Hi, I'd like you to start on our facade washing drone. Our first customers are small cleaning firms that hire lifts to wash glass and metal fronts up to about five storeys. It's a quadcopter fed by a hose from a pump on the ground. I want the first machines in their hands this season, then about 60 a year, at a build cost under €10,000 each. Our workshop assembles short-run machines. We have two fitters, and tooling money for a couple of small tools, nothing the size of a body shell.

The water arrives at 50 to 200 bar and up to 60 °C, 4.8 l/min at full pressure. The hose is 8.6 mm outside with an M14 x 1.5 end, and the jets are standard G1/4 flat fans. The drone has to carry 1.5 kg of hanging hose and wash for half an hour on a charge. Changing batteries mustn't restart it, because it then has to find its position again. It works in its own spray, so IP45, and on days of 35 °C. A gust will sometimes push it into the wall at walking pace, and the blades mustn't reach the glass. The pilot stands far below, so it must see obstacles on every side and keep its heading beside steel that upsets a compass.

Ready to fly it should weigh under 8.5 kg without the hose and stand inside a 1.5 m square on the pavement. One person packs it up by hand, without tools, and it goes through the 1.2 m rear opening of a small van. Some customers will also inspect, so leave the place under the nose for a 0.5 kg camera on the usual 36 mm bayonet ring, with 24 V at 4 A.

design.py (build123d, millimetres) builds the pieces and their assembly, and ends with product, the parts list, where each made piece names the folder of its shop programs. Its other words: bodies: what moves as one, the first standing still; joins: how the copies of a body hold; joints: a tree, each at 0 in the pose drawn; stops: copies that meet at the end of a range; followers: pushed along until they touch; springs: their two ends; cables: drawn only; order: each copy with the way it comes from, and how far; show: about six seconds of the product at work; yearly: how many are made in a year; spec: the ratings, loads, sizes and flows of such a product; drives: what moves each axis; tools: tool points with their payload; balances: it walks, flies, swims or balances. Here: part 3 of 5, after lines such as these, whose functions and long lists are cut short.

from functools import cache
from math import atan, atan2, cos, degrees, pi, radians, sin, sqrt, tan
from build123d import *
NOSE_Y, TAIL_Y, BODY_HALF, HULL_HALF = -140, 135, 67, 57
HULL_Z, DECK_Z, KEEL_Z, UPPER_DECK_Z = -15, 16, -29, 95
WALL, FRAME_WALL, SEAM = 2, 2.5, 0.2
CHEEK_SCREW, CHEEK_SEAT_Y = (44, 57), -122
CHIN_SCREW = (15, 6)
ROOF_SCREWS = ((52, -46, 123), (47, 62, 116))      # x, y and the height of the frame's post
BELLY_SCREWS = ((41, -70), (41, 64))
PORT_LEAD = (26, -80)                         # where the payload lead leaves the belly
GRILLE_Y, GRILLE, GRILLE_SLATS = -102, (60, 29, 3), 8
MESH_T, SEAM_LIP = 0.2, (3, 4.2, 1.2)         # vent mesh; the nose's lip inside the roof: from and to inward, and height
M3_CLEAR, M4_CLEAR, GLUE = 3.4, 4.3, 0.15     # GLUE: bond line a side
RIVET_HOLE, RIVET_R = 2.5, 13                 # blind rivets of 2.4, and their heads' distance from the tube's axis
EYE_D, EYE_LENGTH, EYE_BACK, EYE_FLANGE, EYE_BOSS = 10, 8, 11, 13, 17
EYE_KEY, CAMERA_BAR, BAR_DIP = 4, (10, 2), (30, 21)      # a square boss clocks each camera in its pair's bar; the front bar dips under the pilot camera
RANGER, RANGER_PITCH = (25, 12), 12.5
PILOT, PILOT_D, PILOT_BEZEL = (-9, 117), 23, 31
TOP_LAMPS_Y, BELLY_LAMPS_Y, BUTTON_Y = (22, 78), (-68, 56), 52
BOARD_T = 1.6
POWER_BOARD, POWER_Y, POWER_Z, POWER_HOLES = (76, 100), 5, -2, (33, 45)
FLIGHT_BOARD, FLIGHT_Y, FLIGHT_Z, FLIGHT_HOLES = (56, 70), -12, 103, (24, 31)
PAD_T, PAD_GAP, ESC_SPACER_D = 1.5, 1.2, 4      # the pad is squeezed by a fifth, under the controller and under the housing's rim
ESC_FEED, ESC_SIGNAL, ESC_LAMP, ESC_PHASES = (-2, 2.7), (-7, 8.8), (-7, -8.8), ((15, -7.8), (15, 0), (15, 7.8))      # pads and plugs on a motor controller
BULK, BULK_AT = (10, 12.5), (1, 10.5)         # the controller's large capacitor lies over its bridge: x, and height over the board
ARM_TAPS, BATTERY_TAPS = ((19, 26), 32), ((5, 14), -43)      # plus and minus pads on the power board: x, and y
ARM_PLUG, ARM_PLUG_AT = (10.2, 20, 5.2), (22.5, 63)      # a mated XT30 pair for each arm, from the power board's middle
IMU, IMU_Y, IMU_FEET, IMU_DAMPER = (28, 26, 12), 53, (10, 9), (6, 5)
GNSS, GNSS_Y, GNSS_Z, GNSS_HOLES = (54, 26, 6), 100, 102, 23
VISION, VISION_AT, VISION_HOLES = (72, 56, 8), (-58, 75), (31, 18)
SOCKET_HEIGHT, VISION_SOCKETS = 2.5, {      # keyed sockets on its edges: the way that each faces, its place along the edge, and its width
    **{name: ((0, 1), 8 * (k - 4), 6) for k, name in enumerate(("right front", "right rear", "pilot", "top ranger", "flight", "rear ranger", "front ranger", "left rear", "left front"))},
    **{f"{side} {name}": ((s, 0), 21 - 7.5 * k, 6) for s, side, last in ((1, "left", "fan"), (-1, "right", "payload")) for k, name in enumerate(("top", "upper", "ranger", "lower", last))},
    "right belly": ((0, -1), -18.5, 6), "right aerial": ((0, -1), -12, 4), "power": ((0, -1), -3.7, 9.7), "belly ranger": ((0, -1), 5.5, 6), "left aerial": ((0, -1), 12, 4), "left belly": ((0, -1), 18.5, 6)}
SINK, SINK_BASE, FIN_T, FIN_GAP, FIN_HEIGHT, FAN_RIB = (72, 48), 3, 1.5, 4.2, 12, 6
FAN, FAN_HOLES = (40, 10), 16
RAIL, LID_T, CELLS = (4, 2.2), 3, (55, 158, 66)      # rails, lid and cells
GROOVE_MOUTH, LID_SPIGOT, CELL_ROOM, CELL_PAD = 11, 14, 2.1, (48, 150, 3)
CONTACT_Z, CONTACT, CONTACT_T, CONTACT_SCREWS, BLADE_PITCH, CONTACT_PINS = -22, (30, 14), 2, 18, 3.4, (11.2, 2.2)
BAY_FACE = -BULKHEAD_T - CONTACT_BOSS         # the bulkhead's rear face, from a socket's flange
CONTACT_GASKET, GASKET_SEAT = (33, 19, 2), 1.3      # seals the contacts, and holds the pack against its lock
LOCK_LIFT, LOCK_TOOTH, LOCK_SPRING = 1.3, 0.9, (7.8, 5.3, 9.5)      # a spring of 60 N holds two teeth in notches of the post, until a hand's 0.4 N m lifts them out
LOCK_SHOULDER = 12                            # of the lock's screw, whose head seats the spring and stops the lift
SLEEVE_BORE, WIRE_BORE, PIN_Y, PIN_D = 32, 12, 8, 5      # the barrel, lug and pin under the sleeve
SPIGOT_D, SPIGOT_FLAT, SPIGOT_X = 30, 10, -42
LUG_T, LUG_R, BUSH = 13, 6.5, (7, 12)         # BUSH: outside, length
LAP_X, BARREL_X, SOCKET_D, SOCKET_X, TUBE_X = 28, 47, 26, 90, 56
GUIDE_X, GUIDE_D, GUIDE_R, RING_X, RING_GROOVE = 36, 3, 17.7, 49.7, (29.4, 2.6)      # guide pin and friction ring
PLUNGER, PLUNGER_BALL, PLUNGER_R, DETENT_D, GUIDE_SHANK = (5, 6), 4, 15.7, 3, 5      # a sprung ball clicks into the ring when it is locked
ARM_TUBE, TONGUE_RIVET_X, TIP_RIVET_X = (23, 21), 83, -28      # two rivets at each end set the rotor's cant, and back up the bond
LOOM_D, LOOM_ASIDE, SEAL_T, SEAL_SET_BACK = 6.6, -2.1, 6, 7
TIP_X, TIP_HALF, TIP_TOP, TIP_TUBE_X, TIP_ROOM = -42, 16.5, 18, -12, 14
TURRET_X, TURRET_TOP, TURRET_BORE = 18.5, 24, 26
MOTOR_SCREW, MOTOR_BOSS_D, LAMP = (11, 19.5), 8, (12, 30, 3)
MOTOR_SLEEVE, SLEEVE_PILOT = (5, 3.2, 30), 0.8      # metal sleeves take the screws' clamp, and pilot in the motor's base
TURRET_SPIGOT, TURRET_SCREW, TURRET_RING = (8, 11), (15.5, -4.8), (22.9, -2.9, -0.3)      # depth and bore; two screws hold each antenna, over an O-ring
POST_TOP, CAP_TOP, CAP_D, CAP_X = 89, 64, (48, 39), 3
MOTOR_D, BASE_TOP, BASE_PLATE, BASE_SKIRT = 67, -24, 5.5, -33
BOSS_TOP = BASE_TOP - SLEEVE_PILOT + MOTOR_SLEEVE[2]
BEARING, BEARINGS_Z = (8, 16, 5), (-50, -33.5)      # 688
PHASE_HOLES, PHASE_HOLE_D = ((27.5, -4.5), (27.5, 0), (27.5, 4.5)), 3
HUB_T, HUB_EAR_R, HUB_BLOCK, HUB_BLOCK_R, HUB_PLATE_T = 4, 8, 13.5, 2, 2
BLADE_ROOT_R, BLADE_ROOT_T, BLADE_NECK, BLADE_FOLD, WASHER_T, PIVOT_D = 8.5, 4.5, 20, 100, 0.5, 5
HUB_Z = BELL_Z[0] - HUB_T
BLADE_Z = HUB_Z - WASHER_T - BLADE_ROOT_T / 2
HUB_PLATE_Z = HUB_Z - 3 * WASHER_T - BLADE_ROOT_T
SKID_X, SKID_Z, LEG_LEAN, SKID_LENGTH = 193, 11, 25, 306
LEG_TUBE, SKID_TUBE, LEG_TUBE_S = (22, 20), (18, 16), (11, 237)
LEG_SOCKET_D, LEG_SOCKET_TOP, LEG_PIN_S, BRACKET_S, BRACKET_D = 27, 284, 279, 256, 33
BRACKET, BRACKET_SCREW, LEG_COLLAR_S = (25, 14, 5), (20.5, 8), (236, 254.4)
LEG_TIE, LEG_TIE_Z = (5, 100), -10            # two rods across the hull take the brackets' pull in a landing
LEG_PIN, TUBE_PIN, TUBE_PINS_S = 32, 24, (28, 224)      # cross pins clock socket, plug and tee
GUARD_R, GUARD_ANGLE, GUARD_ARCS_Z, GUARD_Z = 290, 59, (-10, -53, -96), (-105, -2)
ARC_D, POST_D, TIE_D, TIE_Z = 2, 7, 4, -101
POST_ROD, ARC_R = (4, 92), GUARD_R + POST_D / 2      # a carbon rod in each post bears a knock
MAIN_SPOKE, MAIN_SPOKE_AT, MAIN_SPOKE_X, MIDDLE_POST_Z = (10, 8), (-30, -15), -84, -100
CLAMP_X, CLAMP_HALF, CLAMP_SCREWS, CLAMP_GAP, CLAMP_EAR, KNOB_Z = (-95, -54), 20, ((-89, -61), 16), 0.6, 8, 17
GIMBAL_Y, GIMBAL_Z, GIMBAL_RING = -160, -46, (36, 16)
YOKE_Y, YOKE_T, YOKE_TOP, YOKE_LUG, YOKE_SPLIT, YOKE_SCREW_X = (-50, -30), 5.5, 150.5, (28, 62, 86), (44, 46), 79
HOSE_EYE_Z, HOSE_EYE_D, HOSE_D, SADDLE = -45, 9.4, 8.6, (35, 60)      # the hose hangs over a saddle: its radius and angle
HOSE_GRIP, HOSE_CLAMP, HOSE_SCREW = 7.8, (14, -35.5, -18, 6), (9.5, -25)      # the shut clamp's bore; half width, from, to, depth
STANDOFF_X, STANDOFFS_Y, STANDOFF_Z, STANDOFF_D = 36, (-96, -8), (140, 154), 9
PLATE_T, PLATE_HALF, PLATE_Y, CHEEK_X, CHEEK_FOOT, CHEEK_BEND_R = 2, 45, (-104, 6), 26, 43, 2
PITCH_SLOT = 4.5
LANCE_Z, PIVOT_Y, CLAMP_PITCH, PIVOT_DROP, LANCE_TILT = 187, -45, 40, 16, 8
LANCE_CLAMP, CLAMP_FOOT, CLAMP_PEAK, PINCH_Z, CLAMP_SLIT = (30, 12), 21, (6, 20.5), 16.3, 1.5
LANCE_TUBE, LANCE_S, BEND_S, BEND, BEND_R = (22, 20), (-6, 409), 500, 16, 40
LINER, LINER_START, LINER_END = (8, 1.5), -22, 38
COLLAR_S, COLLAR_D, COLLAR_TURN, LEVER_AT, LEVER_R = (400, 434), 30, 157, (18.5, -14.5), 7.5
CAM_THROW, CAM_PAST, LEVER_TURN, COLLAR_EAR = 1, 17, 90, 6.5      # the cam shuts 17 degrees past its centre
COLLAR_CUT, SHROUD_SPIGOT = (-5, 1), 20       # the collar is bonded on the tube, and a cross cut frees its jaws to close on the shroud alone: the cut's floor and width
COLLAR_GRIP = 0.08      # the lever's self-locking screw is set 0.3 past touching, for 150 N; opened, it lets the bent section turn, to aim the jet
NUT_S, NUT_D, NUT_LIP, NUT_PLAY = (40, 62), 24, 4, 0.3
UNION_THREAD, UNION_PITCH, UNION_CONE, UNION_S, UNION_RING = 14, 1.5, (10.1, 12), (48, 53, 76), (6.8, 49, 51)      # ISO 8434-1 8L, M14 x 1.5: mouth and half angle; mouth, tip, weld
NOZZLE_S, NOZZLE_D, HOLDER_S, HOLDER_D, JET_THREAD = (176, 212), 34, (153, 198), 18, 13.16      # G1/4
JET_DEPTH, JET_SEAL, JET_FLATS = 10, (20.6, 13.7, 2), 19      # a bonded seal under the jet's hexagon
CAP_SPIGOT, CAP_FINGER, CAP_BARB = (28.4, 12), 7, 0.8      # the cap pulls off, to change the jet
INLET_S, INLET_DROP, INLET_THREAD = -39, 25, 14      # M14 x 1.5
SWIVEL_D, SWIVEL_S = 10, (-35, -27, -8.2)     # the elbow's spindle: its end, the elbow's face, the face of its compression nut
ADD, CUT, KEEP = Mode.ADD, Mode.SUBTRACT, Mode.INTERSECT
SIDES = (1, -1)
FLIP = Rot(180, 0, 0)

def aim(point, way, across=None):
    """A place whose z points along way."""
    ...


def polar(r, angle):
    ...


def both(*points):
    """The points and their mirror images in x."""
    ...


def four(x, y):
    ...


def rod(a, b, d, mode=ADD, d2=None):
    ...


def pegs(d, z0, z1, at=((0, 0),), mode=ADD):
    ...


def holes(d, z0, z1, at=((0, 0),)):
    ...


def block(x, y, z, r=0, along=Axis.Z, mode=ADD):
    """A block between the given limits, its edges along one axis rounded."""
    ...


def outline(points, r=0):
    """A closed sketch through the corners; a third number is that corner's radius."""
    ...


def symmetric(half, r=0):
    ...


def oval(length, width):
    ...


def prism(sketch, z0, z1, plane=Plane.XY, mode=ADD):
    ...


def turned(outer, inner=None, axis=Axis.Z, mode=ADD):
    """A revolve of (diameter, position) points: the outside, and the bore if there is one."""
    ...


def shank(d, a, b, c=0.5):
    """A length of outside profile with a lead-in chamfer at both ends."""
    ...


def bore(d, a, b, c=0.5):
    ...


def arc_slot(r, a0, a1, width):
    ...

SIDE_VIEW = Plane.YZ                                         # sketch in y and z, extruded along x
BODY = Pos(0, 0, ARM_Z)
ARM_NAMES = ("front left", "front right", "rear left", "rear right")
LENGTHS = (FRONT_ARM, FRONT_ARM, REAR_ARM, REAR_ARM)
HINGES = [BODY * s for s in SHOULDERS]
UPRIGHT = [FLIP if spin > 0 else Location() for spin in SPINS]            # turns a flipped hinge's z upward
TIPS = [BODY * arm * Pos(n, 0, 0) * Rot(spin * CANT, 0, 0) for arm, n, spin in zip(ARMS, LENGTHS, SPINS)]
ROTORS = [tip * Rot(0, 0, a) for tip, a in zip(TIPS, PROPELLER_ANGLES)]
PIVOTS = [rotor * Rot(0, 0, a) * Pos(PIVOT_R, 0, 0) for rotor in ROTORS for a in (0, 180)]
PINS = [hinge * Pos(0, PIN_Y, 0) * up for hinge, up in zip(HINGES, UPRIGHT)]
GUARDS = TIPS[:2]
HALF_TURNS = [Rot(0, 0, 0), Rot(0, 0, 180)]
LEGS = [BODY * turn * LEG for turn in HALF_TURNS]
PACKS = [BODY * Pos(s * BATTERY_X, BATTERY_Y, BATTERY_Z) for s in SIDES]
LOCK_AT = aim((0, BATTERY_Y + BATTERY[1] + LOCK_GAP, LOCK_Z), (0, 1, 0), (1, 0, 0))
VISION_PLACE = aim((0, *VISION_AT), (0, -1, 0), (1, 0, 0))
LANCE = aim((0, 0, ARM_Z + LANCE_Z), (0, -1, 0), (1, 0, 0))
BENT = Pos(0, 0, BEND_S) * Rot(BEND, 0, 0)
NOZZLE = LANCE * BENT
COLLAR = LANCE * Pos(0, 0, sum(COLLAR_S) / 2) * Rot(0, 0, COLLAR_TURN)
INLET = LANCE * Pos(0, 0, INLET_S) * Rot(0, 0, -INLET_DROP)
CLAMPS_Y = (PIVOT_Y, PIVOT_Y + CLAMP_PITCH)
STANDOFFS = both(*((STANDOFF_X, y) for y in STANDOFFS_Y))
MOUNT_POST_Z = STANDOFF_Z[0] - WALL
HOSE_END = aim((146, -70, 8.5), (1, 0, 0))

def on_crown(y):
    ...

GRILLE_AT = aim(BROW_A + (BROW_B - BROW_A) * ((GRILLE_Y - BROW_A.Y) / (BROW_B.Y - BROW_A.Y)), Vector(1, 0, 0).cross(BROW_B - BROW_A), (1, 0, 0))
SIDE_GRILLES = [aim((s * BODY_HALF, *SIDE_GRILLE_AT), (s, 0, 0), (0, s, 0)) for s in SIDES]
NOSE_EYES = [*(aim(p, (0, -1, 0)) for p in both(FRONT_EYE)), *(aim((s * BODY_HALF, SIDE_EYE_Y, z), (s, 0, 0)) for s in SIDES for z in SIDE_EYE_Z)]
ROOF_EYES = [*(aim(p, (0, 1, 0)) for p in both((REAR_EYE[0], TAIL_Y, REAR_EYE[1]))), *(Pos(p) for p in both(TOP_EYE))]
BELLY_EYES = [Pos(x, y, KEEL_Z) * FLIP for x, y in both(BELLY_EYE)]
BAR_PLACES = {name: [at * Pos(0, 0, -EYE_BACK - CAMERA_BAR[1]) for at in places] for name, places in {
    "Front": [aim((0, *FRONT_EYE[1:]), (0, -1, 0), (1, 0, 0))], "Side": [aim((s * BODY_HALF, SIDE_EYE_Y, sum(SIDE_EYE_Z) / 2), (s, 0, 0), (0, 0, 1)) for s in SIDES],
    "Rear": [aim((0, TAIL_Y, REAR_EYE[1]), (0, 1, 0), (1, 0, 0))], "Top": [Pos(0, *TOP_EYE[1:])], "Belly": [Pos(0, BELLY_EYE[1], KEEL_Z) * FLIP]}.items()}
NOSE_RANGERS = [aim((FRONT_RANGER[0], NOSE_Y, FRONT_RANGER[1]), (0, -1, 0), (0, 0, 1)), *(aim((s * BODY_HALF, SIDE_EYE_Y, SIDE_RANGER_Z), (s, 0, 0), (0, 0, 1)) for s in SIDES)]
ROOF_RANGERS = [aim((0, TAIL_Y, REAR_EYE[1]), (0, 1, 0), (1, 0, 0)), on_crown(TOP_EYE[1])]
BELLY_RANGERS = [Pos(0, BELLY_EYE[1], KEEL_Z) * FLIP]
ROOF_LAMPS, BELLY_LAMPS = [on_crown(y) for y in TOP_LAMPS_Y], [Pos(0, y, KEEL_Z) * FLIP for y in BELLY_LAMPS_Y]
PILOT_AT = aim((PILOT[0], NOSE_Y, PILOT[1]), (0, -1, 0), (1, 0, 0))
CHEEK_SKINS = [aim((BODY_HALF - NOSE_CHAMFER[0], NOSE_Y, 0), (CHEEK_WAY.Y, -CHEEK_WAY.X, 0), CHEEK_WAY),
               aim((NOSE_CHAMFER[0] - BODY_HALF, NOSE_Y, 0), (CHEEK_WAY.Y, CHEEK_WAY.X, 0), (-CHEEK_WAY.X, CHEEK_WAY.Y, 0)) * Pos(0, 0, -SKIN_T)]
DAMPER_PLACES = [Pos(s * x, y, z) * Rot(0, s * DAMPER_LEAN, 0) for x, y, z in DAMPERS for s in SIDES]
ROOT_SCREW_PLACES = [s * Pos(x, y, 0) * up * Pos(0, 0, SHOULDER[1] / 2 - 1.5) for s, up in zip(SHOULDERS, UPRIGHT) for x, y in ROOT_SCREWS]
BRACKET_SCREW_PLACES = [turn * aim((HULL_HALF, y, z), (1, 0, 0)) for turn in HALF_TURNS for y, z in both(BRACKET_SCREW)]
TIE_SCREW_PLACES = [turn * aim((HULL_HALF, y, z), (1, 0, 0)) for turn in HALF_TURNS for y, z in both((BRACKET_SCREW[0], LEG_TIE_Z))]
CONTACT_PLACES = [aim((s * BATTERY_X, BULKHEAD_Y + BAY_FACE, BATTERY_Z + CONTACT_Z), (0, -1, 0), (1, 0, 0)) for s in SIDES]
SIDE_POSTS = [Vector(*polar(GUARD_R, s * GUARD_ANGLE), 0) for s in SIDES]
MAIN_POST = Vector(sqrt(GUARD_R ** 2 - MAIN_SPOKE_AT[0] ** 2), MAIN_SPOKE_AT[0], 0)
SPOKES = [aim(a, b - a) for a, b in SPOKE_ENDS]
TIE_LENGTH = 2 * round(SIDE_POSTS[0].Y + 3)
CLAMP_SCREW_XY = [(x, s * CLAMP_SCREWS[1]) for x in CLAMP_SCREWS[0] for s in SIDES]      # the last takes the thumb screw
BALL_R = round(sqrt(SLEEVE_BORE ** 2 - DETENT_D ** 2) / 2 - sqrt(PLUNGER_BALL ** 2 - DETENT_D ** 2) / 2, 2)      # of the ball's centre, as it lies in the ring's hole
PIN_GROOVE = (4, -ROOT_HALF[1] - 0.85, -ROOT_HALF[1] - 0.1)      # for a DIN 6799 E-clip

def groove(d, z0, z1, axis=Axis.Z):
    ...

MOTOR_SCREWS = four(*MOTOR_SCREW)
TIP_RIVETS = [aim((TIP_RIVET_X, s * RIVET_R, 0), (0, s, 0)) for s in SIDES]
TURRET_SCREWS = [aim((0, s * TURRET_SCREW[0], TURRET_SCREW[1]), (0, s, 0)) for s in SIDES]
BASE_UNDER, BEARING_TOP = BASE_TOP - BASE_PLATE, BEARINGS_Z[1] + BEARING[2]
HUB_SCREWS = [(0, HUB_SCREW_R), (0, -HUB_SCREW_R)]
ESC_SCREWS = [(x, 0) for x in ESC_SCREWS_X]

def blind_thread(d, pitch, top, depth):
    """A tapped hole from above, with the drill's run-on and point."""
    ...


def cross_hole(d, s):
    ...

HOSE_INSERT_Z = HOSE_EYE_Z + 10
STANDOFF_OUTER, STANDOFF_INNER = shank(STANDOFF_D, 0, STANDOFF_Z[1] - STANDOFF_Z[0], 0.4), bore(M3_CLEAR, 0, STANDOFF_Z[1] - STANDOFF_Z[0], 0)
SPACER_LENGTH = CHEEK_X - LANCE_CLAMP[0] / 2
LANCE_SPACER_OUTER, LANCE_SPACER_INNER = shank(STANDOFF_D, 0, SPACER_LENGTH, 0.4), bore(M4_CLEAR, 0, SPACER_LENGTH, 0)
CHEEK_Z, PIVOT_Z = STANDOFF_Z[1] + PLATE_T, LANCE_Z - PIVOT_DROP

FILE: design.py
CHEEK_Y = (PLATE_Y[0] + 1, PLATE_Y[1] - 1)


def plate_outline():
    with BuildSketch() as s:
        add(symmetric([(PLATE_HALF, PLATE_Y[0]), (PLATE_HALF, PLATE_Y[1])], 6))
        add(symmetric([(20, PLATE_Y[0] + 9), (20, PIVOT_Y - 14)], 6), mode=CUT)      # lets the cooling air out
        add(symmetric([(20, PIVOT_Y - 4), (20, PLATE_Y[1] - 9)], 6), mode=CUT)
        with Locations(*STANDOFFS):
            Circle(M3_CLEAR / 2, mode=CUT)
    return s.sketch


def cheek_outline():
    """The upright, in y and z, from where the bend ends."""
    low, swing = CHEEK_Z + PLATE_T + CHEEK_BEND_R, LANCE_TILT - degrees((PITCH_SLOT / 2 - 2.1) / CLAMP_PITCH)
    with BuildSketch() as s:
        add(outline([(CHEEK_Y[0], low), (CHEEK_Y[1], low), (CHEEK_Y[1], LANCE_Z + 2, 6), (PIVOT_Y - 22, LANCE_Z + 2, 8), (CHEEK_Y[0], low + 5, 3)]))
        with Locations((PIVOT_Y, PIVOT_Z)):
            Circle(M4_CLEAR / 2, mode=CUT)
            add(arc_slot(CLAMP_PITCH, -swing, swing, PITCH_SLOT), mode=CUT)
        with Locations((PIVOT_Y + CLAMP_PITCH / 2, PIVOT_Z + 3), (PIVOT_Y - CLAMP_PITCH / 2, PIVOT_Z + 3)):
            Circle(8, mode=CUT)
    return s.sketch


@cache
def make_mount_plate():
    with BuildPart() as p:
        prism(plate_outline(), 0, PLATE_T)
    return p.part


@cache
def make_left_cheek():
    r, t = CHEEK_BEND_R, PLATE_T
    with BuildPart() as p:
        prism(cheek_outline(), CHEEK_X, CHEEK_X + t, SIDE_VIEW)
        with BuildPart() as bend:
            centre = (CHEEK_X + t + r, CHEEK_Z + t + r)
            rod((centre[0], CHEEK_Y[0], centre[1]), (centre[0], CHEEK_Y[1], centre[1]), 2 * (r + t))
            rod((centre[0], CHEEK_Y[0], centre[1]), (centre[0], CHEEK_Y[1], centre[1]), 2 * r, CUT)
            block((CHEEK_X, centre[0]), CHEEK_Y, (CHEEK_Z, centre[1]), mode=KEEP)
        prism(outline([(centre[0], CHEEK_Y[0]), (CHEEK_FOOT, CHEEK_Y[0], 4), (CHEEK_FOOT, CHEEK_Y[1], 4), (centre[0], CHEEK_Y[1])]), CHEEK_Z, CHEEK_Z + t)
        holes(M3_CLEAR, CHEEK_Z, CHEEK_Z + t, STANDOFFS[::2])
    return p.part


@cache
def make_right_cheek():
    with BuildPart() as p:
        add(mirror(make_left_cheek(), Plane.YZ, mode=Mode.PRIVATE))
    return p.part


@cache
def make_standoff():
    with BuildPart() as p:
        turned(STANDOFF_OUTER, STANDOFF_INNER)
    return p.part


@cache
def make_lance_spacer():
    with BuildPart() as p:
        turned(LANCE_SPACER_OUTER, LANCE_SPACER_INNER)
    return p.part


def lance_clamp_outline():
    half = LANCE_CLAMP[0] / 2
    return symmetric([(half, -CLAMP_FOOT, 1.5), (half, 4.5, 8), (CLAMP_PEAK[0], 12.3, 3.3), (*CLAMP_PEAK, 3)])


@cache
def make_lance_clamp():
    t = LANCE_CLAMP[1] / 2
    with BuildPart() as p:
        prism(lance_clamp_outline(), -t, t)
        holes(LANCE_TUBE[0], -t, t)
        block(CLAMP_SLIT / 2, (0, 30), t, mode=CUT)
        rod((0, PINCH_Z, 0), (20, PINCH_Z, 0), M3_CLEAR, CUT)
        rod((0, PINCH_Z, 0), (-20, PINCH_Z, 0), 3, CUT)
        rod((-20, -PIVOT_DROP, 0), (20, -PIVOT_DROP, 0), 4, CUT)
    return p.part


# ================================================================ lance
BEND_REACH = BEND_R * tan(radians(BEND / 2))
LINER_CLEAR = LINER[0] + 0.3
END_PLUG_OUTER = [(LANCE_TUBE[0] - 1, -2), (LANCE_TUBE[0], -1.5), (LANCE_TUBE[0], 0), (LANCE_TUBE[1] - 2 * GLUE, 0), (LANCE_TUBE[1] - 2 * GLUE, 13), (LANCE_TUBE[1] - 2, 14)]
END_PLUG_INNER = bore(LINER_CLEAR, -2, 14, 0)      # the liner turns in it

NUT_SEAT = NUT_S[0] + NUT_LIP
NUT_OUTER, NUT_INNER = shank(NUT_D, *NUT_S, 1.2), [(LINER[0] + 0.5, NUT_S[0]), (LINER[0] + 0.5, NUT_SEAT), (UNION_THREAD, NUT_SEAT), (UNION_THREAD, NUT_S[1])]
NUT_GROOVES = [(NUT_D - 1.6, s - 1, s + 1) for s in (NUT_S[0] + 6, NUT_S[1] - 6)]
HOLDER_OUTER, LINER_BORE = shank(HOLDER_D, *HOLDER_S, 0.8), LINER[0] - 2 * LINER[1]
HOLDER_INNER = [(LINER_BORE, HOLDER_S[0]), (LINER_BORE, HOLDER_S[1] - JET_DEPTH - 4), (JET_THREAD, HOLDER_S[1] - JET_DEPTH - 4), (JET_THREAD, HOLDER_S[1])]


def bent(d, start, end, mode=ADD):
    """A round length that follows the lance through its bend."""
    rod((0, 0, start), (0, 0, BEND_S - BEND_REACH), d, mode)
    add(Solid.revolve(Face(Wire.make_circle(d / 2, Plane.XY.offset(BEND_S - BEND_REACH))), BEND, Axis((0, -BEND_R, BEND_S - BEND_REACH), (1, 0, 0))), mode=mode)
    rod((BENT * Pos(0, 0, BEND_REACH)).position, (BENT * Pos(0, 0, end)).position, d, mode)


@cache
def make_pressure_liner():
    with BuildPart() as p:
        bent(LINER[0], LINER_START, LINER_END)
        bent(LINER_BORE, LINER_START, LINER_END, CUT)
    return p.part


def shroud(side):
    start, end = LANCE_S[1] - SHROUD_SPIGOT, NUT_S[0] - NUT_PLAY
    with BuildPart() as p:
        bent(LANCE_TUBE[0], LANCE_S[1], end)
        pegs(LANCE_TUBE[1] - 0.3, start, LANCE_S[1])
        with Locations(BENT):
            holes(LINER_CLEAR, NUT_S[0] - 12, end)
        bent(LANCE_TUBE[0] - 5, COLLAR_S[1], NUT_S[0] - 10, CUT)
        holes(LINER_CLEAR, start, COLLAR_S[1])
        split(bisect_by=Plane.YZ, keep=Keep.TOP if side > 0 else Keep.BOTTOM)
    return p.part


@cache
def make_left_shroud():
    return shroud(1)


@cache
def make_right_shroud():
    return shroud(-1)


@cache
def make_lance_collar():
    half, (u, v) = (COLLAR_S[1] - COLLAR_S[0]) / 2, LEVER_AT
    ear, seat = -v - LEVER_R, LANCE_S[1] - sum(COLLAR_S) / 2
    with BuildPart() as p:
        turned([(COLLAR_D - 4, -half), (COLLAR_D - 3, -9), (COLLAR_D, -8), (COLLAR_D, 8), (COLLAR_D - 3, 9), (COLLAR_D - 4, half)])
        block((8, u + COLLAR_EAR), ear, 7, 2.5, Axis.Y)
        holes(LANCE_TUBE[0] - COLLAR_GRIP, -half, half)
        holes(LANCE_TUBE[0] + 2 * GLUE, -half, seat)
        block((COLLAR_CUT[0], 30), COLLAR_D, (seat, seat + COLLAR_CUT[1]), mode=CUT)
        block((0, 30), 1, half, mode=CUT)
        rod((u, -ear, 0), (u, ear, 0), M3_CLEAR, CUT)
        rod((u, ear, 0), (u, ear + 10, 0), 6.2, CUT)
    return p.part


@cache
def make_cam_lever():
    with BuildPart() as p:
        with Locations(LEVER_AT):
            pegs(2 * (LEVER_R - CAM_THROW * cos(radians(CAM_PAST))), -5, 5, [polar(CAM_THROW, 90 + CAM_PAST)])
            prism(outline([(1, -5), (11, -4, 8), (15.5, 18, 1), (12.5, 18.5, 1), (8.8, 0.5, 2), (1, 1)]), -5, 5)
            block((COLLAR_EAR, 13), (9.5, 12.5), 5, 1)      # its heel stops on the collar's ear
            holes(6.3, -5, 5)
            block((-10, M3_CLEAR / 2), (-1.5, 10), M3_CLEAR / 2, mode=CUT)      # the screw's way as the lever opens
            holes(8.4, -M3_CLEAR / 2, M3_CLEAR / 2)
    return p.part


@cache
def make_end_plug():
    with BuildPart() as p:
        turned(END_PLUG_OUTER, END_PLUG_INNER)
    return p.part


@cache
def make_coupling_ring():      # the union's nut: the nozzle head comes off by hand, and the fan is set at any angle
    with BuildPart() as p:
        turned(NUT_OUTER, NUT_INNER)
        for g in NUT_GROOVES:
            groove(*g)
    return p.part


@cache
def make_nozzle_body():
    neck, start, s0, (d, length) = UNION_THREAD + 2 * GLUE, NUT_S[1] + NUT_PLAY, NOZZLE_S[0], CAP_SPIGOT
    with BuildPart() as barbs:
        turned([(d, s0 + 9), (d + 2 * CAP_BARB, s0 + 9.55), (d + 2 * CAP_BARB, s0 + 10.2), (d, s0 + length)], bore(d - 1, s0 + 8.8, s0 + length, 0))
        block(d, CAP_FINGER / 2 + 0.5, (s0, s0 + length), mode=KEEP)
    with BuildPart() as p:
        turned([(22, start), (25, 90), (29.5, 130), (NOZZLE_D - 1.5, 160), (NOZZLE_D - 1, s0), (d, s0), (d, s0 + length)],
               [(neck, start), (neck, start + 8), (19, start + 8), (21.4, 90), (26, 130), (27.5, HOLDER_S[0] - 3), (neck, HOLDER_S[0] - 3), (neck, HOLDER_S[0]),
                (d - 2.4, HOLDER_S[0]), (d - 2.4, s0 + length)])
        add(barbs.part)
        for s in SIDES:      # frees the two fingers
            block(d, (s * CAP_FINGER / 2, s * (CAP_FINGER / 2 + 1)), (s0, s0 + length), mode=CUT)
    return p.part


@cache
def make_nozzle_cap():
    (s0, s1), seat, hollow = NOZZLE_S, CAP_SPIGOT[0] + 0.4, CAP_SPIGOT[0] + 2 * CAP_BARB + 0.1
    with BuildPart() as p:
        turned([(NOZZLE_D, s0), (NOZZLE_D, s1 - 4), (NOZZLE_D - 4, s1)],
               [(seat + 1, s0), (seat, s0 + 1), (seat, s0 + 9.05), (hollow, s0 + 9.5), (hollow, s0 + 12), (seat, s0 + 13), (seat, s1 - 7.5), (16, s1 - 5), (16, s1 - 3.5), (19, s1)])
        with PolarLocations(NOZZLE_D / 2, 12):      # grip ribs
            block(1, 2, (s0 + 5, s1), 0.8, mode=CUT)
        with PolarLocations(NOZZLE_D / 2 - 4.5, 6):
            block(3.5, 0.6, (s1 - 1, s1), mode=CUT)
    return p.part


# ================================================================ made electronics and cooling
FIN_GAPS = [s * x for s in SIDES for x in (FIN_T / 2 + FIN_GAP / 2, 1.5 * (FIN_T + FIN_GAP), FAN_HOLES + FAN_RIB / 2 + FIN_GAP / 2)]
FIN_HALF = FAN_HOLES + FAN_RIB / 2 + FIN_GAP + FIN_T


@cache
def make_heat_sink():
    top = SINK_BASE + FIN_HEIGHT
    with BuildPart() as p:
        block(SINK[0] / 2, SINK[1] / 2, (0, SINK_BASE))
        block(FIN_HALF, SINK[1] / 2, (SINK_BASE, top))
        with Locations(*((x, 0, 0) for x in FIN_GAPS)):
            block(FIN_GAP / 2, SINK[1], (SINK_BASE, top), mode=CUT)
        holes(M3_CLEAR, 0, SINK_BASE, four(*VISION_HOLES))
        for x, y in four(FAN_HOLES, FAN_HOLES):
            with Locations((x, y, 0)):
                blind_thread(3, 0.5, top, 8)
    return p.part


def board(size, hole_d, at):
    block(size[0] / 2, size[1] / 2, (0, BOARD_T), 3)
    holes(hole_d, 0, BOARD_T, four(*at))


@cache
def make_power_board():
    with BuildPart() as p:
        board(POWER_BOARD, 3.2, POWER_HOLES)
        for pack, arm in zip(BATTERY_TAPS[0], ARM_TAPS[0]):      # plated holes for the heavy wires
            holes(4.4, 0, BOARD_T, both((pack, BATTERY_TAPS[1])))
            holes(3, 0, BOARD_T, four(arm, ARM_TAPS[1]))
    return p.part


@cache
def make_flight_controller():
    with BuildPart() as p:
        board(FLIGHT_BOARD, 2.7, FLIGHT_HOLES)
    return p.part


# ================================================================ bought parts
@cache
def make_tube(outside, inside, length):
    with BuildPart() as p:
        pegs(outside, 0, length)
        if inside:
            holes(inside, 0, length)
    return p.part


def hexagon(flats):
    with BuildSketch() as s:
        RegularPolygon(flats / 2, 6, major_radius=False)
    return s.sketch


@cache
def make_screw(kind, d, length):
    with BuildPart() as p:
        if kind == "TAPPING":
            turned([(0.2 * d, -length), (d, 0.8 * d - length), (d, 0), (1.9 * d, 0), (1.9 * d, 0.48 * d), (1.24 * d, 0.83 * d)])
            for a, b in ((0.5, 0.1), (0.1, 0.5)):
                block(a * d, b * d, (0.4 * d, d), mode=CUT)
        else:
            head = {"ISO4762": [(1.6 * d + 0.65, 0), (1.6 * d + 0.65, 0.9 * d), (1.45 * d + 0.6, d)], "ISO7380": [(1.9 * d, 0), (1.9 * d, 0.08 * d), (1.72 * d, 0.22 * d), (1.3 * d, 0.42 * d), (0.78 * d, 0.55 * d)]}[kind]
            turned([(0.76 * d, -length), (d, 0.12 * d - length), (d, 0), *head])
            prism(hexagon(0.8 * d if kind == "ISO4762" else 0.62 * d), 0.45 * head[-1][1], d, mode=CUT)
    return p.part


@cache
def make_shoulder_screw(shoulder):
    with BuildPart() as p:
        turned([(3.2, -shoulder - 4), (4, -shoulder - 3.6), (4, -shoulder), (PIVOT_D - 0.03, -shoulder), (PIVOT_D - 0.03, 0), (9, 0), (9, 2.2), (8, 2.8)])
        prism(hexagon(3), 0.6, 3, mode=CUT)
    return p.part


@cache
def make_thumb_screw():
    with BuildPart() as p:
        turned([(2.3, -25), (3, -24.6), (3, 0), (8, 0), (8, 2), (11, 2), (11, 9), (10, 9.5)])
    return p.part


@cache
def make_lock_nut():
    with BuildPart() as p:
        prism(hexagon(7), 0, 3.2)
        turned([(6.6, 3.2), (5.6, 5)])
        holes(4, 0, 5)
    return p.part


@cache
def make_e_clip():
    with BuildPart() as p:
        pegs(9, 0, 0.7)
        holes(PIN_GROOVE[0], 0, 0.7)
        block((0, 5), 1.7, 1, mode=CUT)
    return p.part


@cache
def make_o_ring(inside, cord):
    with BuildPart() as p:
        Torus((inside + cord) / 2, cord / 2)
    return p.part


@cache
def make_dowel(d, length):
    with BuildPart() as p:
        turned(shank(d, 0, length, 0.1 * d))
    return p.part


@cache
def make_arm_tube(length, twist):
    """Its supplier cuts and drills it; twist: of the tip's frame against the hinge's."""
    with BuildPart() as p:
        turned(bore(ARM_TUBE[0], TUBE_X, length + TIP_TUBE_X, 0), bore(ARM_TUBE[1], TUBE_X, length + TIP_TUBE_X, 0), Axis.X)
        holes(RIVET_HOLE, -RIVET_R, RIVET_R, [(TONGUE_RIVET_X, 0)])
        with Locations(Pos(length + TIP_RIVET_X, 0, 0) * Rot(twist + 90, 0, 0)):
            holes(RIVET_HOLE, -RIVET_R, RIVET_R)
    return p.part


@cache
def make_leg_tube():
    with BuildPart() as p:
        turned(bore(LEG_TUBE[0], *LEG_TUBE_S, 0), bore(LEG_TUBE[1], *LEG_TUBE_S, 0))
        for s in TUBE_PINS_S:
            cross_hole(3, s)
    return p.part


@cache
def make_blind_rivet():      # as set: it fills its hole, and its tail bulges inside the tube
    grip = RIVET_R - ARM_TUBE[1] / 2 + 0.15
    with BuildPart() as p:
        turned([(RIVET_HOLE, -grip - 1.6), (3.4, -grip - 1), (3.4, -grip), (RIVET_HOLE, -grip), (RIVET_HOLE, 0), (5, 0), (4.4, 0.5), (2, 0.8)])
        holes(1.4, -1, 1)
    return p.part


@cache
def make_guide_pin():
    with BuildPart() as p:
        turned(shank(GUIDE_D, -10, 0, 0.3))
        block(0.25, GUIDE_D, (-1, 0), mode=CUT)
    return p.part


@cache
def make_plunger():
    with BuildPart() as p:
        turned(shank(PLUNGER[0], -PLUNGER[1], 0, 0.2))
        holes(PLUNGER_BALL + 0.04, 1 - PLUNGER[1], 0)
    return p.part


@cache
def make_ball(d):
    with BuildPart() as p:
        Sphere(d / 2)
    return p.part


@cache
def make_bulk_capacitor():
    (d, length), (x, z) = BULK, BULK_AT
    with BuildPart() as p:
        rod((x, 0, z), (x + length, 0, z), d)
        for s in SIDES:
            rod((x + 1, s * ESC_FEED[1], z), (x - 2.2, s * ESC_FEED[1], z), 1)
            pegs(0.8, 0, z, [(x - 1.7, s * ESC_FEED[1])])
            block((x - 2.2, x - 1.2), (s * (ESC_FEED[1] - 2), s * (ESC_FEED[1] + 2)), (0, 0.6))      # its end is bent flat onto the pad
    return p.part


@cache
def make_cell_pad():
    with BuildPart() as p:
        block(CELL_PAD[0] / 2, CELL_PAD[1] / 2, (0, CELL_PAD[2]))
    return p.part


@cache
def make_loom_seal(d, squeeze):
    """A plug for a bore of d, squeezed by so much a side."""
    with BuildPart() as p:
        turned([(d - 0.6, 0), (d + 2 * squeeze, 1), (d + 2 * squeeze, SEAL_T - 1), (d - 0.6, SEAL_T)], axis=Axis.X)
        rod((0, 0, 0), (SEAL_T, 0, 0), LOOM_D, CUT)
    return p.part


@cache
def make_leg_tie():
    d, length = LEG_TIE
    with BuildPart() as p:
        pegs(d, 0, length)
        holes(3, 0, 10)
        holes(3, length - 10, length)
    return p.part


@cache
def make_arm_connector():
    with BuildPart() as p:
        block(ARM_PLUG[0] / 2, ARM_PLUG[1] / 2, (-ARM_PLUG[2], 0), 1, Axis.Y)
    return p.part


@cache
def make_cross_dowel():
    with BuildPart() as p:
        pegs(6, -5, 5)
        rod((0, -4, 0), (0, 4, 0), 3, CUT)
    return p.part


@cache
def make_eye(kind):
    """A round unit in a flanged barrel: a camera with its lens, a lamp with its dome, or a key."""
    face = {"camera": [(EYE_D, -0.3), (7.5, -0.3), (6.5, -1.3), (4, -0.6)], "lamp": [(EYE_D, 1.5), (8.6, 3.2), (5, 4.4)], "key": [(EYE_D, 0.4), (8, 0.4), (8, 1.4), (7, 1.8)]}[kind]
    with BuildPart() as p:
        turned([(EYE_FLANGE, -EYE_BACK), (EYE_FLANGE, -EYE_LENGTH), (EYE_D, -EYE_LENGTH), *face])
        if kind == "camera":
            block(EYE_KEY / 2, EYE_KEY / 2, (-EYE_BACK - CAMERA_BAR[1], -EYE_BACK), 0.5)
    return p.part


@cache
def make_ranger():
    with BuildPart() as p:
        prism(oval(*RANGER), -EYE_LENGTH, 0.3)
        prism(oval(RANGER[0] + 2.5, RANGER[1] + 2.5), -EYE_LENGTH - 2, -EYE_LENGTH)
        with Locations(*both((RANGER_PITCH / 2, 0, 0))):
            turned([(7, -1.2), (9.6, 0.3)], mode=CUT)
    return p.part


@cache
def make_pilot_camera():
    with BuildPart() as p:
        turned([(PILOT_D, -EYE_LENGTH), (PILOT_D, 0), (PILOT_D - 4, 0), (PILOT_D - 5, -1.6), (13, -1.6), (13, -0.6), (10, 0.5), (5, 1.2)])
        block(13, 13, (-EYE_LENGTH - 14, -EYE_LENGTH), 5)
    return p.part


@cache
def make_position_lamp():
    with BuildPart() as p:
        block((0, 4.5), LAMP[0] / 2, LAMP[1] / 2, 4, Axis.X)
        fillet(p.faces().sort_by(Axis.X)[-1].edges(), 2)
    return p.part


@cache
def make_satellite_antenna():
    with BuildPart() as p:
        turned([(30, 0), (30, 4), (27, 4), (27, 29), (24, 31)])
    return p.part


@cache
def make_cells():
    with BuildPart() as p:
        block(CELLS[0] / 2, (0, CELLS[1]), CELLS[2] / 2, 3, Axis.Y)
    return p.part


def contact_blades(play, z0, z1):
    """Six blades, or with some play their slots, which are taller."""
    with GridLocations(BLADE_PITCH, 0, 6, 1):
        block(0.5 + play, 4.6 if play else 4, (z0, z1), mode=CUT if play else ADD)


@cache
def make_battery_socket():
    nose = BAY_FACE + 0.2
    with BuildPart() as p:
        block(CONTACT_SCREWS + 3, CONTACT[1] / 2, (0, CONTACT_T), 2)
        block(CONTACT[0] / 2, CONTACT[1] / 2, (CONTACT_T, 7), 1)
        block(CONTACT[0] / 2 - 2.3, CONTACT[1] / 2 - 1.8, (nose, 0))
        contact_blades(0, BAY_FACE - 8, nose)
        with Locations(*both((CONTACT_PINS[0], 0))):      # two pins centre the floating insert before the blades meet
            turned([(0.6, BAY_FACE - 12), (CONTACT_PINS[1], BAY_FACE - 9.5), (CONTACT_PINS[1], nose)])
        holes(2.4, 0, CONTACT_T, both((CONTACT_SCREWS, 0)))
    return p.part


@cache
def make_battery_plug():
    with BuildPart() as p:
        block(CONTACT[0] / 2, CONTACT[1] / 2, (-10, 0))
        block(CONTACT[0] / 2 + 2, CONTACT[1] / 2 + 1.5, (-LID_T - 2, -LID_T))
        contact_blades(0.02, -8.5, 0)
        with Locations(*both((CONTACT_PINS[0], 0))):
            turned([(CONTACT_PINS[1] + 0.1, -10), (CONTACT_PINS[1] + 0.1, -1), (CONTACT_PINS[1] + 1.4, 0)], mode=CUT)
    return p.part


def vision_socket(name):
    """The middle of a socket's mouth."""
    (x, y), along, _ = VISION_SOCKETS[name]
    return x * (VISION[0] / 2 + SOCKET_HEIGHT) if x else along, y * (VISION[1] / 2 + SOCKET_HEIGHT) if y else along, VISION[2] / 2


@cache
def make_vision_computer():
    with BuildPart() as p:
        block(VISION[0] / 2, VISION[1] / 2, (0, VISION[2]), 3)
        holes(M3_CLEAR, 0, VISION[2], four(*VISION_HOLES))
        for name, (facing, _, width) in VISION_SOCKETS.items():
            with Locations(aim(vision_socket(name), (*facing, 0), (0, 0, 1))):
                block(2.2, width / 2, (-SOCKET_HEIGHT - 1, 0))
    return p.part


@cache
def make_fan():
    size, thick = FAN
    with BuildPart() as p:
        block(size / 2, size / 2, (0, thick), 3)
        holes(size - 2, 0, thick)
        pegs(18, 0, thick - 1)
        with PolarLocations(0, 4, 45):
            block((8, size / 2), 1, (0, 1.5))
        with PolarLocations(0, 7), Locations(Pos(0, 0, 5.5) * Rot(40, 0, 0)):
            block((7, size / 2 - 2), 4, 0.4)
        holes(M3_CLEAR, 0, thick, four(FAN_HOLES, FAN_HOLES))
    return p.part


@cache
def make_inertial_unit():
    with BuildPart() as p:
        block(IMU[0] / 2, IMU[1] / 2, (0, IMU[2]), 3)
    return p.part


@cache
def make_satellite_receiver():
    with BuildPart() as p:
        block(GNSS[0] / 2, GNSS[1] / 2, (0, BOARD_T), 2)
        block(GNSS_HOLES - 5, GNSS[1] / 2 - 2, (BOARD_T, GNSS[2]), 1)
        holes(2.5, 0, BOARD_T, both((GNSS_HOLES, 0)))
    return p.part


@cache
def make_nozzle_holder():
    with BuildPart() as p:
        turned(HOLDER_OUTER)
        prism(hexagon(JET_FLATS), HOLDER_S[1] - JET_DEPTH, HOLDER_S[1])      # for the second spanner
        turned(HOLDER_INNER, mode=CUT)
    return p.part


@cache
def make_jet():
    with BuildPart() as p:
        pegs(JET_THREAD, -JET_DEPTH, 0)
        prism(hexagon(JET_FLATS), 0, 4)
        pegs(11, 4, 8)
        turned([(4, -JET_DEPTH), (4, 4), (0.8, 6), (0.8, 8)], mode=CUT)
        block(6, 0.8, (6.5, 8), mode=CUT)
    return p.part


@cache
def make_union_nipple():
    (mouth, angle), (start, tip, _), (root, s0, s1) = UNION_CONE, UNION_S, UNION_RING
    with BuildPart() as p:
        turned([(LINER[0], LINER_END), (LINER[0], NUT_SEAT), (12.2, NUT_SEAT), (12.2, start - 1), (mouth, start - 1), (mouth, start), (mouth - 2 * (tip - start) * tan(radians(angle)), tip)],
               bore(LINER_BORE - 0.5, LINER_END, tip, 0))
        groove(root, s0, s1)
    return p.part


@cache
def make_union_stud():
    (mouth, angle), (start, tip, weld) = UNION_CONE, UNION_S
    with BuildPart() as p:
        turned([(UNION_THREAD - 2, start), (UNION_THREAD, start + 1), (UNION_THREAD, weld - 6), (LINER[0], weld - 3), (LINER[0], weld)],
               [(mouth, start), (mouth - 2 * (tip - start) * tan(radians(angle)), tip), (LINER[0] - 0.1, tip + 2), (LINER_BORE, tip + 2), (LINER_BORE, weld)])
    return p.part


@cache
def make_swivel_spindle():
    end, face, nut = SWIVEL_S
    with BuildPart() as p:
        turned([(SWIVEL_D, end), (SWIVEL_D, face), (12, face), (12, nut)])
        for s0, s1 in ((face, face + 6), (nut - 9, nut)):
            prism(hexagon(14), s0, s1)
        turned([(4, end), (4, LINER_START), (LINER[0], LINER_START), (LINER[0], nut)], mode=CUT)
    return p.part


@cache
def make_inlet_elbow():
    end, face = (s - INLET_S for s in SWIVEL_S[:2])
    with BuildPart() as p:
        block(8.5, 8.5, (-8, face), 3)
        turned([(INLET_THREAD, 8.5), (INLET_THREAD, 19), (INLET_THREAD - 2, 20)], axis=Axis.X)
        turned([(4, -2), (4, end), (SWIVEL_D, end), (SWIVEL_D, face)], mode=CUT)
        rod((0, 0, 0), (20, 0, 0), 4, CUT)
    return p.part


@cache
def make_hose_fitting():
    with BuildPart() as p:
        prism(hexagon(17), -9, 3)
        turned([(9, 3), (9, 5), (12, 5), (12, 21), (11, 22)])
        turned([(INLET_THREAD, -9), (INLET_THREAD, 0), (4, 0), (4, 22)], mode=CUT)
    return p.part


@cache
def make_hose_coupling():
    with BuildPart() as p:
        turned([(11, 0), (12, 1), (12, 12), (14, 12), (14, 18), (9, 18), (9, 24), (7.5, 25), (9, 26), (9, 32)], bore(4, 0, 32, 0))
    return p.part


@cache
def make_insert(d, length):
    with BuildPart() as p:
        turned(bore(d + 1, -length, 0, 0), bore(d, -length, 0, 0))
    return p.part


# ================================================================ every copy's place
def each(frames, *places):
    return [frame * place for frame in frames for place in places]


def at_points(points, z):
    return [Pos(p[0], p[1], z) for p in points]


ALONG_X = Rot(0, 90, 0)
FLIGHT_PLACE, POWER_PLACE = Pos(0, FLIGHT_Y, FLIGHT_Z), Pos(0, POWER_Y, POWER_Z + BOARD_T) * Rot(0, 180, 0)
SINK_PLACE = VISION_PLACE * Pos(0, 0, VISION[2])
FAN_PLACE = SINK_PLACE * Pos(0, 0, SINK_BASE + FIN_HEIGHT)
IMU_Z = UPPER_DECK_Z + WALL + IMU_DAMPER[1]
ESC_TOP = BASE_TOP + PAD_GAP + BOARD_T
SKID_ENDS = [aim((0, s * SKID_LENGTH / 2, 0), (0, s, 0)) for s in SIDES]
LANCE_CLAMPS = [LANCE * Pos(0, 0, -y) for y in CLAMPS_Y]
TRUNNIONS = [clamp * aim((s * LANCE_CLAMP[0] / 2, -PIVOT_DROP, 0), (s, 0, 0)) for clamp in LANCE_CLAMPS for s in SIDES]
YOKE_SCREWS = both((YOKE_SCREW_X, sum(YOKE_Y) / 2))
HOSE_START = INLET * aim((20, 0, 0), (1, 0, 0))
PLACES = {
    "Centre frame": [BODY], "Nose shell": [BODY], "Top cover": [BODY], "Belly cover": [BODY],
    "Top grille": [BODY * GRILLE_AT], "Side grille": each([BODY], *SIDE_GRILLES),
    "Top mesh": [BODY * GRILLE_AT * Pos(0, 0, 0.3 - GRILLE[2] - MESH_T)], "Side mesh": [BODY * at * Pos(0, 0, -WALL - MESH_T) for at in SIDE_GRILLES],
    **{f"{name} camera bar": each([BODY], *places) for name, places in BAR_PLACES.items()},
    "Bar grommet": [BODY * at * Pos(0, 0, -1) for name, places in BAR_PLACES.items() if name != "Front" for at in places],
    "Face skin": [BODY * aim((0, NOSE_Y, 0), (0, -1, 0), (1, 0, 0))], "Cheek skin": each([BODY], *CHEEK_SKINS),
    "Nose screw": [BODY * aim((x, CHEEK_SEAT_Y, z), (0, -1, 0)) for x, z in both(CHEEK_SCREW)],
    "Roof screw": [BODY * Pos(x, y, z + WALL) for x, y, z in both(*ROOF_SCREWS)],
    "Belly screw": [BODY * Pos(x, y, HULL_Z - WALL) * FLIP for x, y in both(*BELLY_SCREWS)],
    "Stereo camera": each([BODY], *NOSE_EYES, *ROOF_EYES, *BELLY_EYES),
    "Infrared ranger": each([BODY], *NOSE_RANGERS, *ROOF_RANGERS, *BELLY_RANGERS),
    "Pilot camera": [BODY * PILOT_AT], "Power key": [BODY * on_crown(BUTTON_Y)],
    "Beacon": each([BODY], ROOF_LAMPS[0], BELLY_LAMPS[0]), "Auxiliary lamp": each([BODY], ROOF_LAMPS[1], BELLY_LAMPS[1]),
    "Power board": [BODY * POWER_PLACE], "Power board screw": each([BODY * POWER_PLACE], *at_points(four(*POWER_HOLES), BOARD_T)),
    "Flight controller": [BODY * FLIGHT_PLACE],
    "Board screw": [*each([BODY * FLIGHT_PLACE], *at_points(four(*FLIGHT_HOLES), BOARD_T)), *each([BODY], *at_points(both((GNSS_HOLES, GNSS_Y)), GNSS_Z + BOARD_T)),
                    *each(each([BODY], *CONTACT_PLACES), *at_points(both((CONTACT_SCREWS, 0)), CONTACT_T))],
    "Inertial unit": [BODY * Pos(0, IMU_Y, IMU_Z)], "Inertial damper": each([BODY * Pos(0, IMU_Y, 0)], *at_points(four(*IMU_FEET), IMU_Z - IMU_DAMPER[1])),
    "Satellite receiver": [BODY * Pos(0, GNSS_Y, GNSS_Z)],
    "Vision computer": [BODY * VISION_PLACE], "Heat sink": [BODY * SINK_PLACE], "Fan": [BODY * FAN_PLACE],
    "Sink screw": [*each([BODY * SINK_PLACE], *at_points(four(*VISION_HOLES), SINK_BASE)), *each([BODY * FAN_PLACE], *at_points(four(FAN_HOLES, FAN_HOLES), FAN[1]))],
    "Insert": [*each([BODY * VISION_PLACE], *at_points(four(*VISION_HOLES), 0)), *each([BODY], *BRACKET_SCREW_PLACES),
               *(BODY * aim((x, NOSE_Y, z), (0, -1, 0)) for x, z in both(CHIN_SCREW)), *each([BODY], *at_points(STANDOFFS, MOUNT_POST_Z)),
               *each(GUARDS, *(Pos(x, y, -CLAMP_EAR) * FLIP for x, y in CLAMP_SCREW_XY)), *each([BODY], *at_points(both(HOSE_SCREW), HOSE_INSERT_Z))],
    "Battery socket": each([BODY], *CONTACT_PLACES), "Contact gasket": [BODY * at * Pos(0, 0, BAY_FACE + GASKET_SEAT - CONTACT_GASKET[2]) for at in CONTACT_PLACES],
    "Cell pad": each(PACKS, *(Pos(0, LID_SPIGOT + CELLS[1] / 2, 0) * turn * Pos(0, 0, CELLS[2] / 2) for turn in (Location(), FLIP))),
    "Battery case": PACKS, "Battery lid": PACKS, "Cells": each(PACKS, Pos(0, LID_SPIGOT, 0)), "Battery plug": each(PACKS, aim((0, 0, CONTACT_Z), (0, -1, 0), (1, 0, 0))),
    "Battery lock": [BODY * LOCK_AT], "Lock insert": [BODY * LOCK_AT], "Lock spring": [BODY * LOCK_AT * Pos(0, 0, LOCK_SHOULDER - LOCK_SPRING[2])], "Lock screw": [BODY * LOCK_AT * Pos(0, 0, LOCK_SHOULDER)],
    "Arm root": HINGES, "Fold stop": HINGES[:2], "Root screw": each([BODY], *ROOT_SCREW_PLACES), "Hinge pin": PINS,
    "Pin clip": [hinge * Pos(0, PIN_Y, 0) * Rot(0, 0, -90) * up * Pos(0, 0, PIN_GROOVE[1] + 0.03) for hinge, up in zip(HINGES, UPRIGHT)],
    "Hinge tongue": HINGES, "Hinge bush": each(HINGES, Pos(0, PIN_Y, -BUSH[1] / 2)), "Friction washer": each(HINGES, *(Pos(0, PIN_Y, 0) * turn * Pos(0, 0, LUG_T / 2) for turn in (Location(), FLIP))),
    "Plunger": each(HINGES, Pos(GUIDE_X, 0, -PLUNGER_R) * FLIP), "Plunger ball": each(HINGES, Pos(GUIDE_X, 0, -BALL_R) * FLIP),
    "Arm rivet": [at for hinge, tip in zip(HINGES, TIPS) for at in (*(hinge * aim((TONGUE_RIVET_X, 0, s * RIVET_R), (0, 0, s)) for s in SIDES), *each([tip], *TIP_RIVETS))],
    "Guide pin": each(HINGES, Pos(GUIDE_X, 0, GUIDE_R)), "Sleeve ring": each(HINGES, Pos(RING_X, 0, 0) * ALONG_X), "Lock ring": HINGES, "Lock sleeve": HINGES,

    "Root seal": each(HINGES, Pos(SPIGOT_X + 1.5, 0, 0)), "Tube seal": [hinge * Pos(n + TIP_TUBE_X - SEAL_SET_BACK, 0, 0) for hinge, n in zip(HINGES, LENGTHS)],
    "Arm connector": each([BODY * Pos(0, POWER_Y, 0)], *at_points(four(*ARM_PLUG_AT), DECK_Z - FRAME_WALL)), "Lead grommet": [BODY * Pos(*PORT_LEAD, KEEL_Z - 1)],
    "Cable sleeve": each(HINGES, Pos(LAP_X + 0.3, 0, 0) * ALONG_X), "Lead sleeve": each(TIPS, *at_points(PHASE_HOLES, BASE_UNDER - 1)),
    **{f"{name.capitalize()} arm tube": [hinge] for name, hinge in zip(ARM_NAMES, HINGES)},
    "Motor sleeve": each(TIPS, *at_points(MOTOR_SCREWS, BASE_TOP - SLEEVE_PILOT)), "Motor washer": each(TIPS, *at_points(MOTOR_SCREWS, BOSS_TOP)), "Bulk capacitor": each(TIPS, Pos(0, 0, ESC_TOP)),
    "Antenna screw": each(TIPS, *(Pos(TURRET_X, 0, TURRET_TOP) * at for at in TURRET_SCREWS)), "Antenna ring": each(TIPS, Pos(TURRET_X, 0, TURRET_TOP + sum(TURRET_RING[1:]) / 2)),
    "Tip housing": TIPS, "Position lamp": each(TIPS, Pos(TURRET_X + TIP_HALF - 2.2, 0, LAMP[2])),
    "Radio post": each(TIPS[:2], Pos(TURRET_X, 0, TURRET_TOP)), "Radio dipole": each(TIPS[:2], Pos(TURRET_X + 2.2, 0, POST_TOP - 1.5 - 55)),
    "Antenna base": each(TIPS[2:], Pos(TURRET_X, 0, TURRET_TOP)), "Antenna cap": each(TIPS[2:], Pos(TURRET_X + CAP_X, 0, TURRET_TOP)),
    "Satellite antenna": each(TIPS[2:], Pos(TURRET_X + CAP_X, 0, TURRET_TOP + 2)),
    "Motor base": TIPS, "Motor screw": each(TIPS, *at_points(MOTOR_SCREWS, BOSS_TOP + WASHER_T)), "Stator": TIPS, "Shaft spacer": ROTORS,
    "Bearing outer ring": each(TIPS, *(Pos(0, 0, z) for z in BEARINGS_Z)), "Bearing inner ring": each(ROTORS, *(Pos(0, 0, z) for z in BEARINGS_Z)),
    "Thermal pad": each(TIPS, Pos(0, 0, BASE_TOP)), "Controller spacer": each(TIPS, *at_points(ESC_SCREWS, BASE_TOP)),
    "Motor controller": each(TIPS, Pos(0, 0, BASE_TOP + PAD_GAP)), "Controller screw": each(TIPS, *at_points(ESC_SCREWS, ESC_TOP)),
    "Motor bell": ROTORS, "Magnet ring": ROTORS, "Motor shaft": ROTORS, "Shaft washer": each(ROTORS, Pos(0, 0, BEARING_TOP)), "Shaft screw": each(ROTORS, Pos(0, 0, BEARING_TOP + 1)),
    "Propeller hub": ROTORS, "Hub plate": each(ROTORS, Pos(0, 0, HUB_PLATE_Z - HUB_PLATE_T)),
    "Hub screw": each(ROTORS, *(at * FLIP for at in at_points(HUB_SCREWS, HUB_PLATE_Z - HUB_PLATE_T))),
    "Pivot screw": each(PIVOTS, Pos(0, 0, HUB_PLATE_Z - HUB_PLATE_T) * FLIP),
    "Thrust washer": each(PIVOTS, Pos(0, 0, HUB_Z - WASHER_T), Pos(0, 0, HUB_PLATE_Z + WASHER_T)),
    "Wave washer": each(PIVOTS, Pos(0, 0, HUB_PLATE_Z)),
    "Clockwise blade": each([*PIVOTS[:2], *PIVOTS[6:]], Pos(0, 0, BLADE_Z)), "Anticlockwise blade": each(PIVOTS[2:6], Pos(0, 0, BLADE_Z)),
    "Leg bracket": each([BODY], *HALF_TURNS), "Bracket screw": [BODY * at * Pos(0, 0, BRACKET[2]) for at in BRACKET_SCREW_PLACES],
    "Leg tie": [BODY * Pos(-LEG_TIE[1] / 2, s * BRACKET_SCREW[0], LEG_TIE_Z) * ALONG_X for s in SIDES], "Tie screw": [BODY * at * Pos(0, 0, BRACKET[2]) for at in TIE_SCREW_PLACES],
    "Collar ring": each(LEGS, Pos(0, 0, (LEG_COLLAR_S[1] + BRACKET_S) / 2)),
    "Leg socket": LEGS, "Leg pin": each(LEGS, aim((0, -LEG_PIN / 2, LEG_PIN_S), (0, 1, 0))), "Tube pin": each(LEGS, *(aim((0, -TUBE_PIN / 2, s), (0, 1, 0)) for s in TUBE_PINS_S)), "Leg plug": LEGS, "Leg collar": LEGS,
    "Leg tube": LEGS, "Skid tee": LEGS, "Skid tube": each(LEGS, SKID_ENDS[1] * FLIP), "Skid cap": each(LEGS, *SKID_ENDS),
    "Guard clamp": GUARDS, "Guard clamp cap": GUARDS, "Guard screw": each(GUARDS, *at_points(CLAMP_SCREW_XY[:-1], CLAMP_EAR)), "Thumb screw": each(GUARDS, *at_points(CLAMP_SCREW_XY[-1:], KNOB_Z)),
    "Main spoke": each(GUARDS, Pos(MAIN_SPOKE_X, *MAIN_SPOKE_AT) * ALONG_X), "Side spoke": each(GUARDS, *SPOKES),
    "Middle post": each(GUARDS, Pos(MAIN_POST)), "Left post": each(GUARDS, Pos(SIDE_POSTS[0])), "Right post": each(GUARDS, Pos(SIDE_POSTS[1])),
    "Post rod": each(GUARDS, *(Pos(post.X, post.Y, GUARD_Z[1] - POST_ROD[1]) for post in SIDE_POSTS), Pos(MAIN_POST.X, MAIN_POST.Y, MIDDLE_POST_Z)),
    "Guard tie": each(GUARDS, aim((SIDE_POSTS[0].X, -TIE_LENGTH / 2, TIE_Z), (0, 1, 0))), "Guard arc": each(GUARDS, *(Pos(0, 0, z) for z in GUARD_ARCS_Z)),
    "Gimbal hanger": [BODY], "Gimbal plate": [BODY], "Gimbal damper": each([BODY], *DAMPER_PLACES), "Payload port": [BODY * Pos(0, GIMBAL_Y, GIMBAL_Z)],
    "Hanger screw": [BODY * aim((x, NOSE_Y - 5, z), (0, -1, 0)) for x, z in both(CHIN_SCREW)],
    "Upper yoke": [BODY], "Lower yoke": [BODY], "Yoke screw": each([BODY], *at_points(YOKE_SCREWS, YOKE_LUG[1])), "Yoke nut": each([BODY], *(at * FLIP for at in at_points(YOKE_SCREWS, YOKE_LUG[0]))),
    "Standoff": each([BODY], *at_points(STANDOFFS, STANDOFF_Z[0])), "Mount plate": [BODY * Pos(0, 0, STANDOFF_Z[1])], "Left cheek": [BODY], "Right cheek": [BODY],
    "Mount screw": each([BODY], *at_points(STANDOFFS, CHEEK_Z + PLATE_T)),
    "Lance clamp": LANCE_CLAMPS, "Pinch screw": each(LANCE_CLAMPS, aim((CLAMP_PEAK[0], PINCH_Z, 0), (1, 0, 0))),
    "Lance spacer": TRUNNIONS, "Trunnion washer": each(TRUNNIONS, Pos(0, 0, SPACER_LENGTH + PLATE_T)), "Trunnion screw": each(TRUNNIONS, Pos(0, 0, SPACER_LENGTH + PLATE_T + WASHER_T)),
    "Lance tube": [LANCE * Pos(0, 0, LANCE_S[0])], "End plug": [LANCE * Pos(0, 0, LANCE_S[0])], "Pressure liner": [LANCE], "Left shroud": [LANCE], "Right shroud": [LANCE],
    "Lance collar": [COLLAR], "Cam lever": [COLLAR], "Cross dowel": [COLLAR * Pos(*LEVER_AT, 0)], "Lever screw": [COLLAR * aim((LEVER_AT[0], -LEVER_AT[1] - LEVER_R, 0), (0, 1, 0))],
    "Coupling ring": [NOZZLE], "Nozzle body": [NOZZLE], "Nozzle cap": [NOZZLE], "Nozzle holder": [NOZZLE], "Jet": [NOZZLE * Pos(0, 0, HOLDER_S[1] + JET_SEAL[2])],
    "Union nipple": [NOZZLE], "Union ring": [NOZZLE * Pos(0, 0, sum(UNION_RING[1:]) / 2)], "Union stud": [NOZZLE], "Nozzle pipe": [NOZZLE * Pos(0, 0, UNION_S[2])], "Jet seal": [NOZZLE * Pos(0, 0, HOLDER_S[1])],
    "Swivel spindle": [LANCE], "Inlet elbow": [INLET], "Hose fitting": [HOSE_START], "Hose coupling": [HOSE_END],
    "Hose stop": [BODY], "Hose screw": each([BODY], *(at * FLIP for at in at_points(both(HOSE_SCREW), HOSE_EYE_Z - HOSE_CLAMP[3]))),
}


# ================================================================ the product's lists
def point(frame, x=0, y=0, z=0):
    return [round(v, 3) for v in (frame * Pos(x, y, z)).position]


def way(frame, x=0, y=0, z=1):
    return [round(v, 6) for v in ((frame * Pos(x, y, z)).position - frame.position).normalized()]


def thread(male, d, pitch, z0, z1):
    return {"male": male, "d": d, "pitch": pitch, "from": [0, 0, z0], "to": [0, 0, z1]}
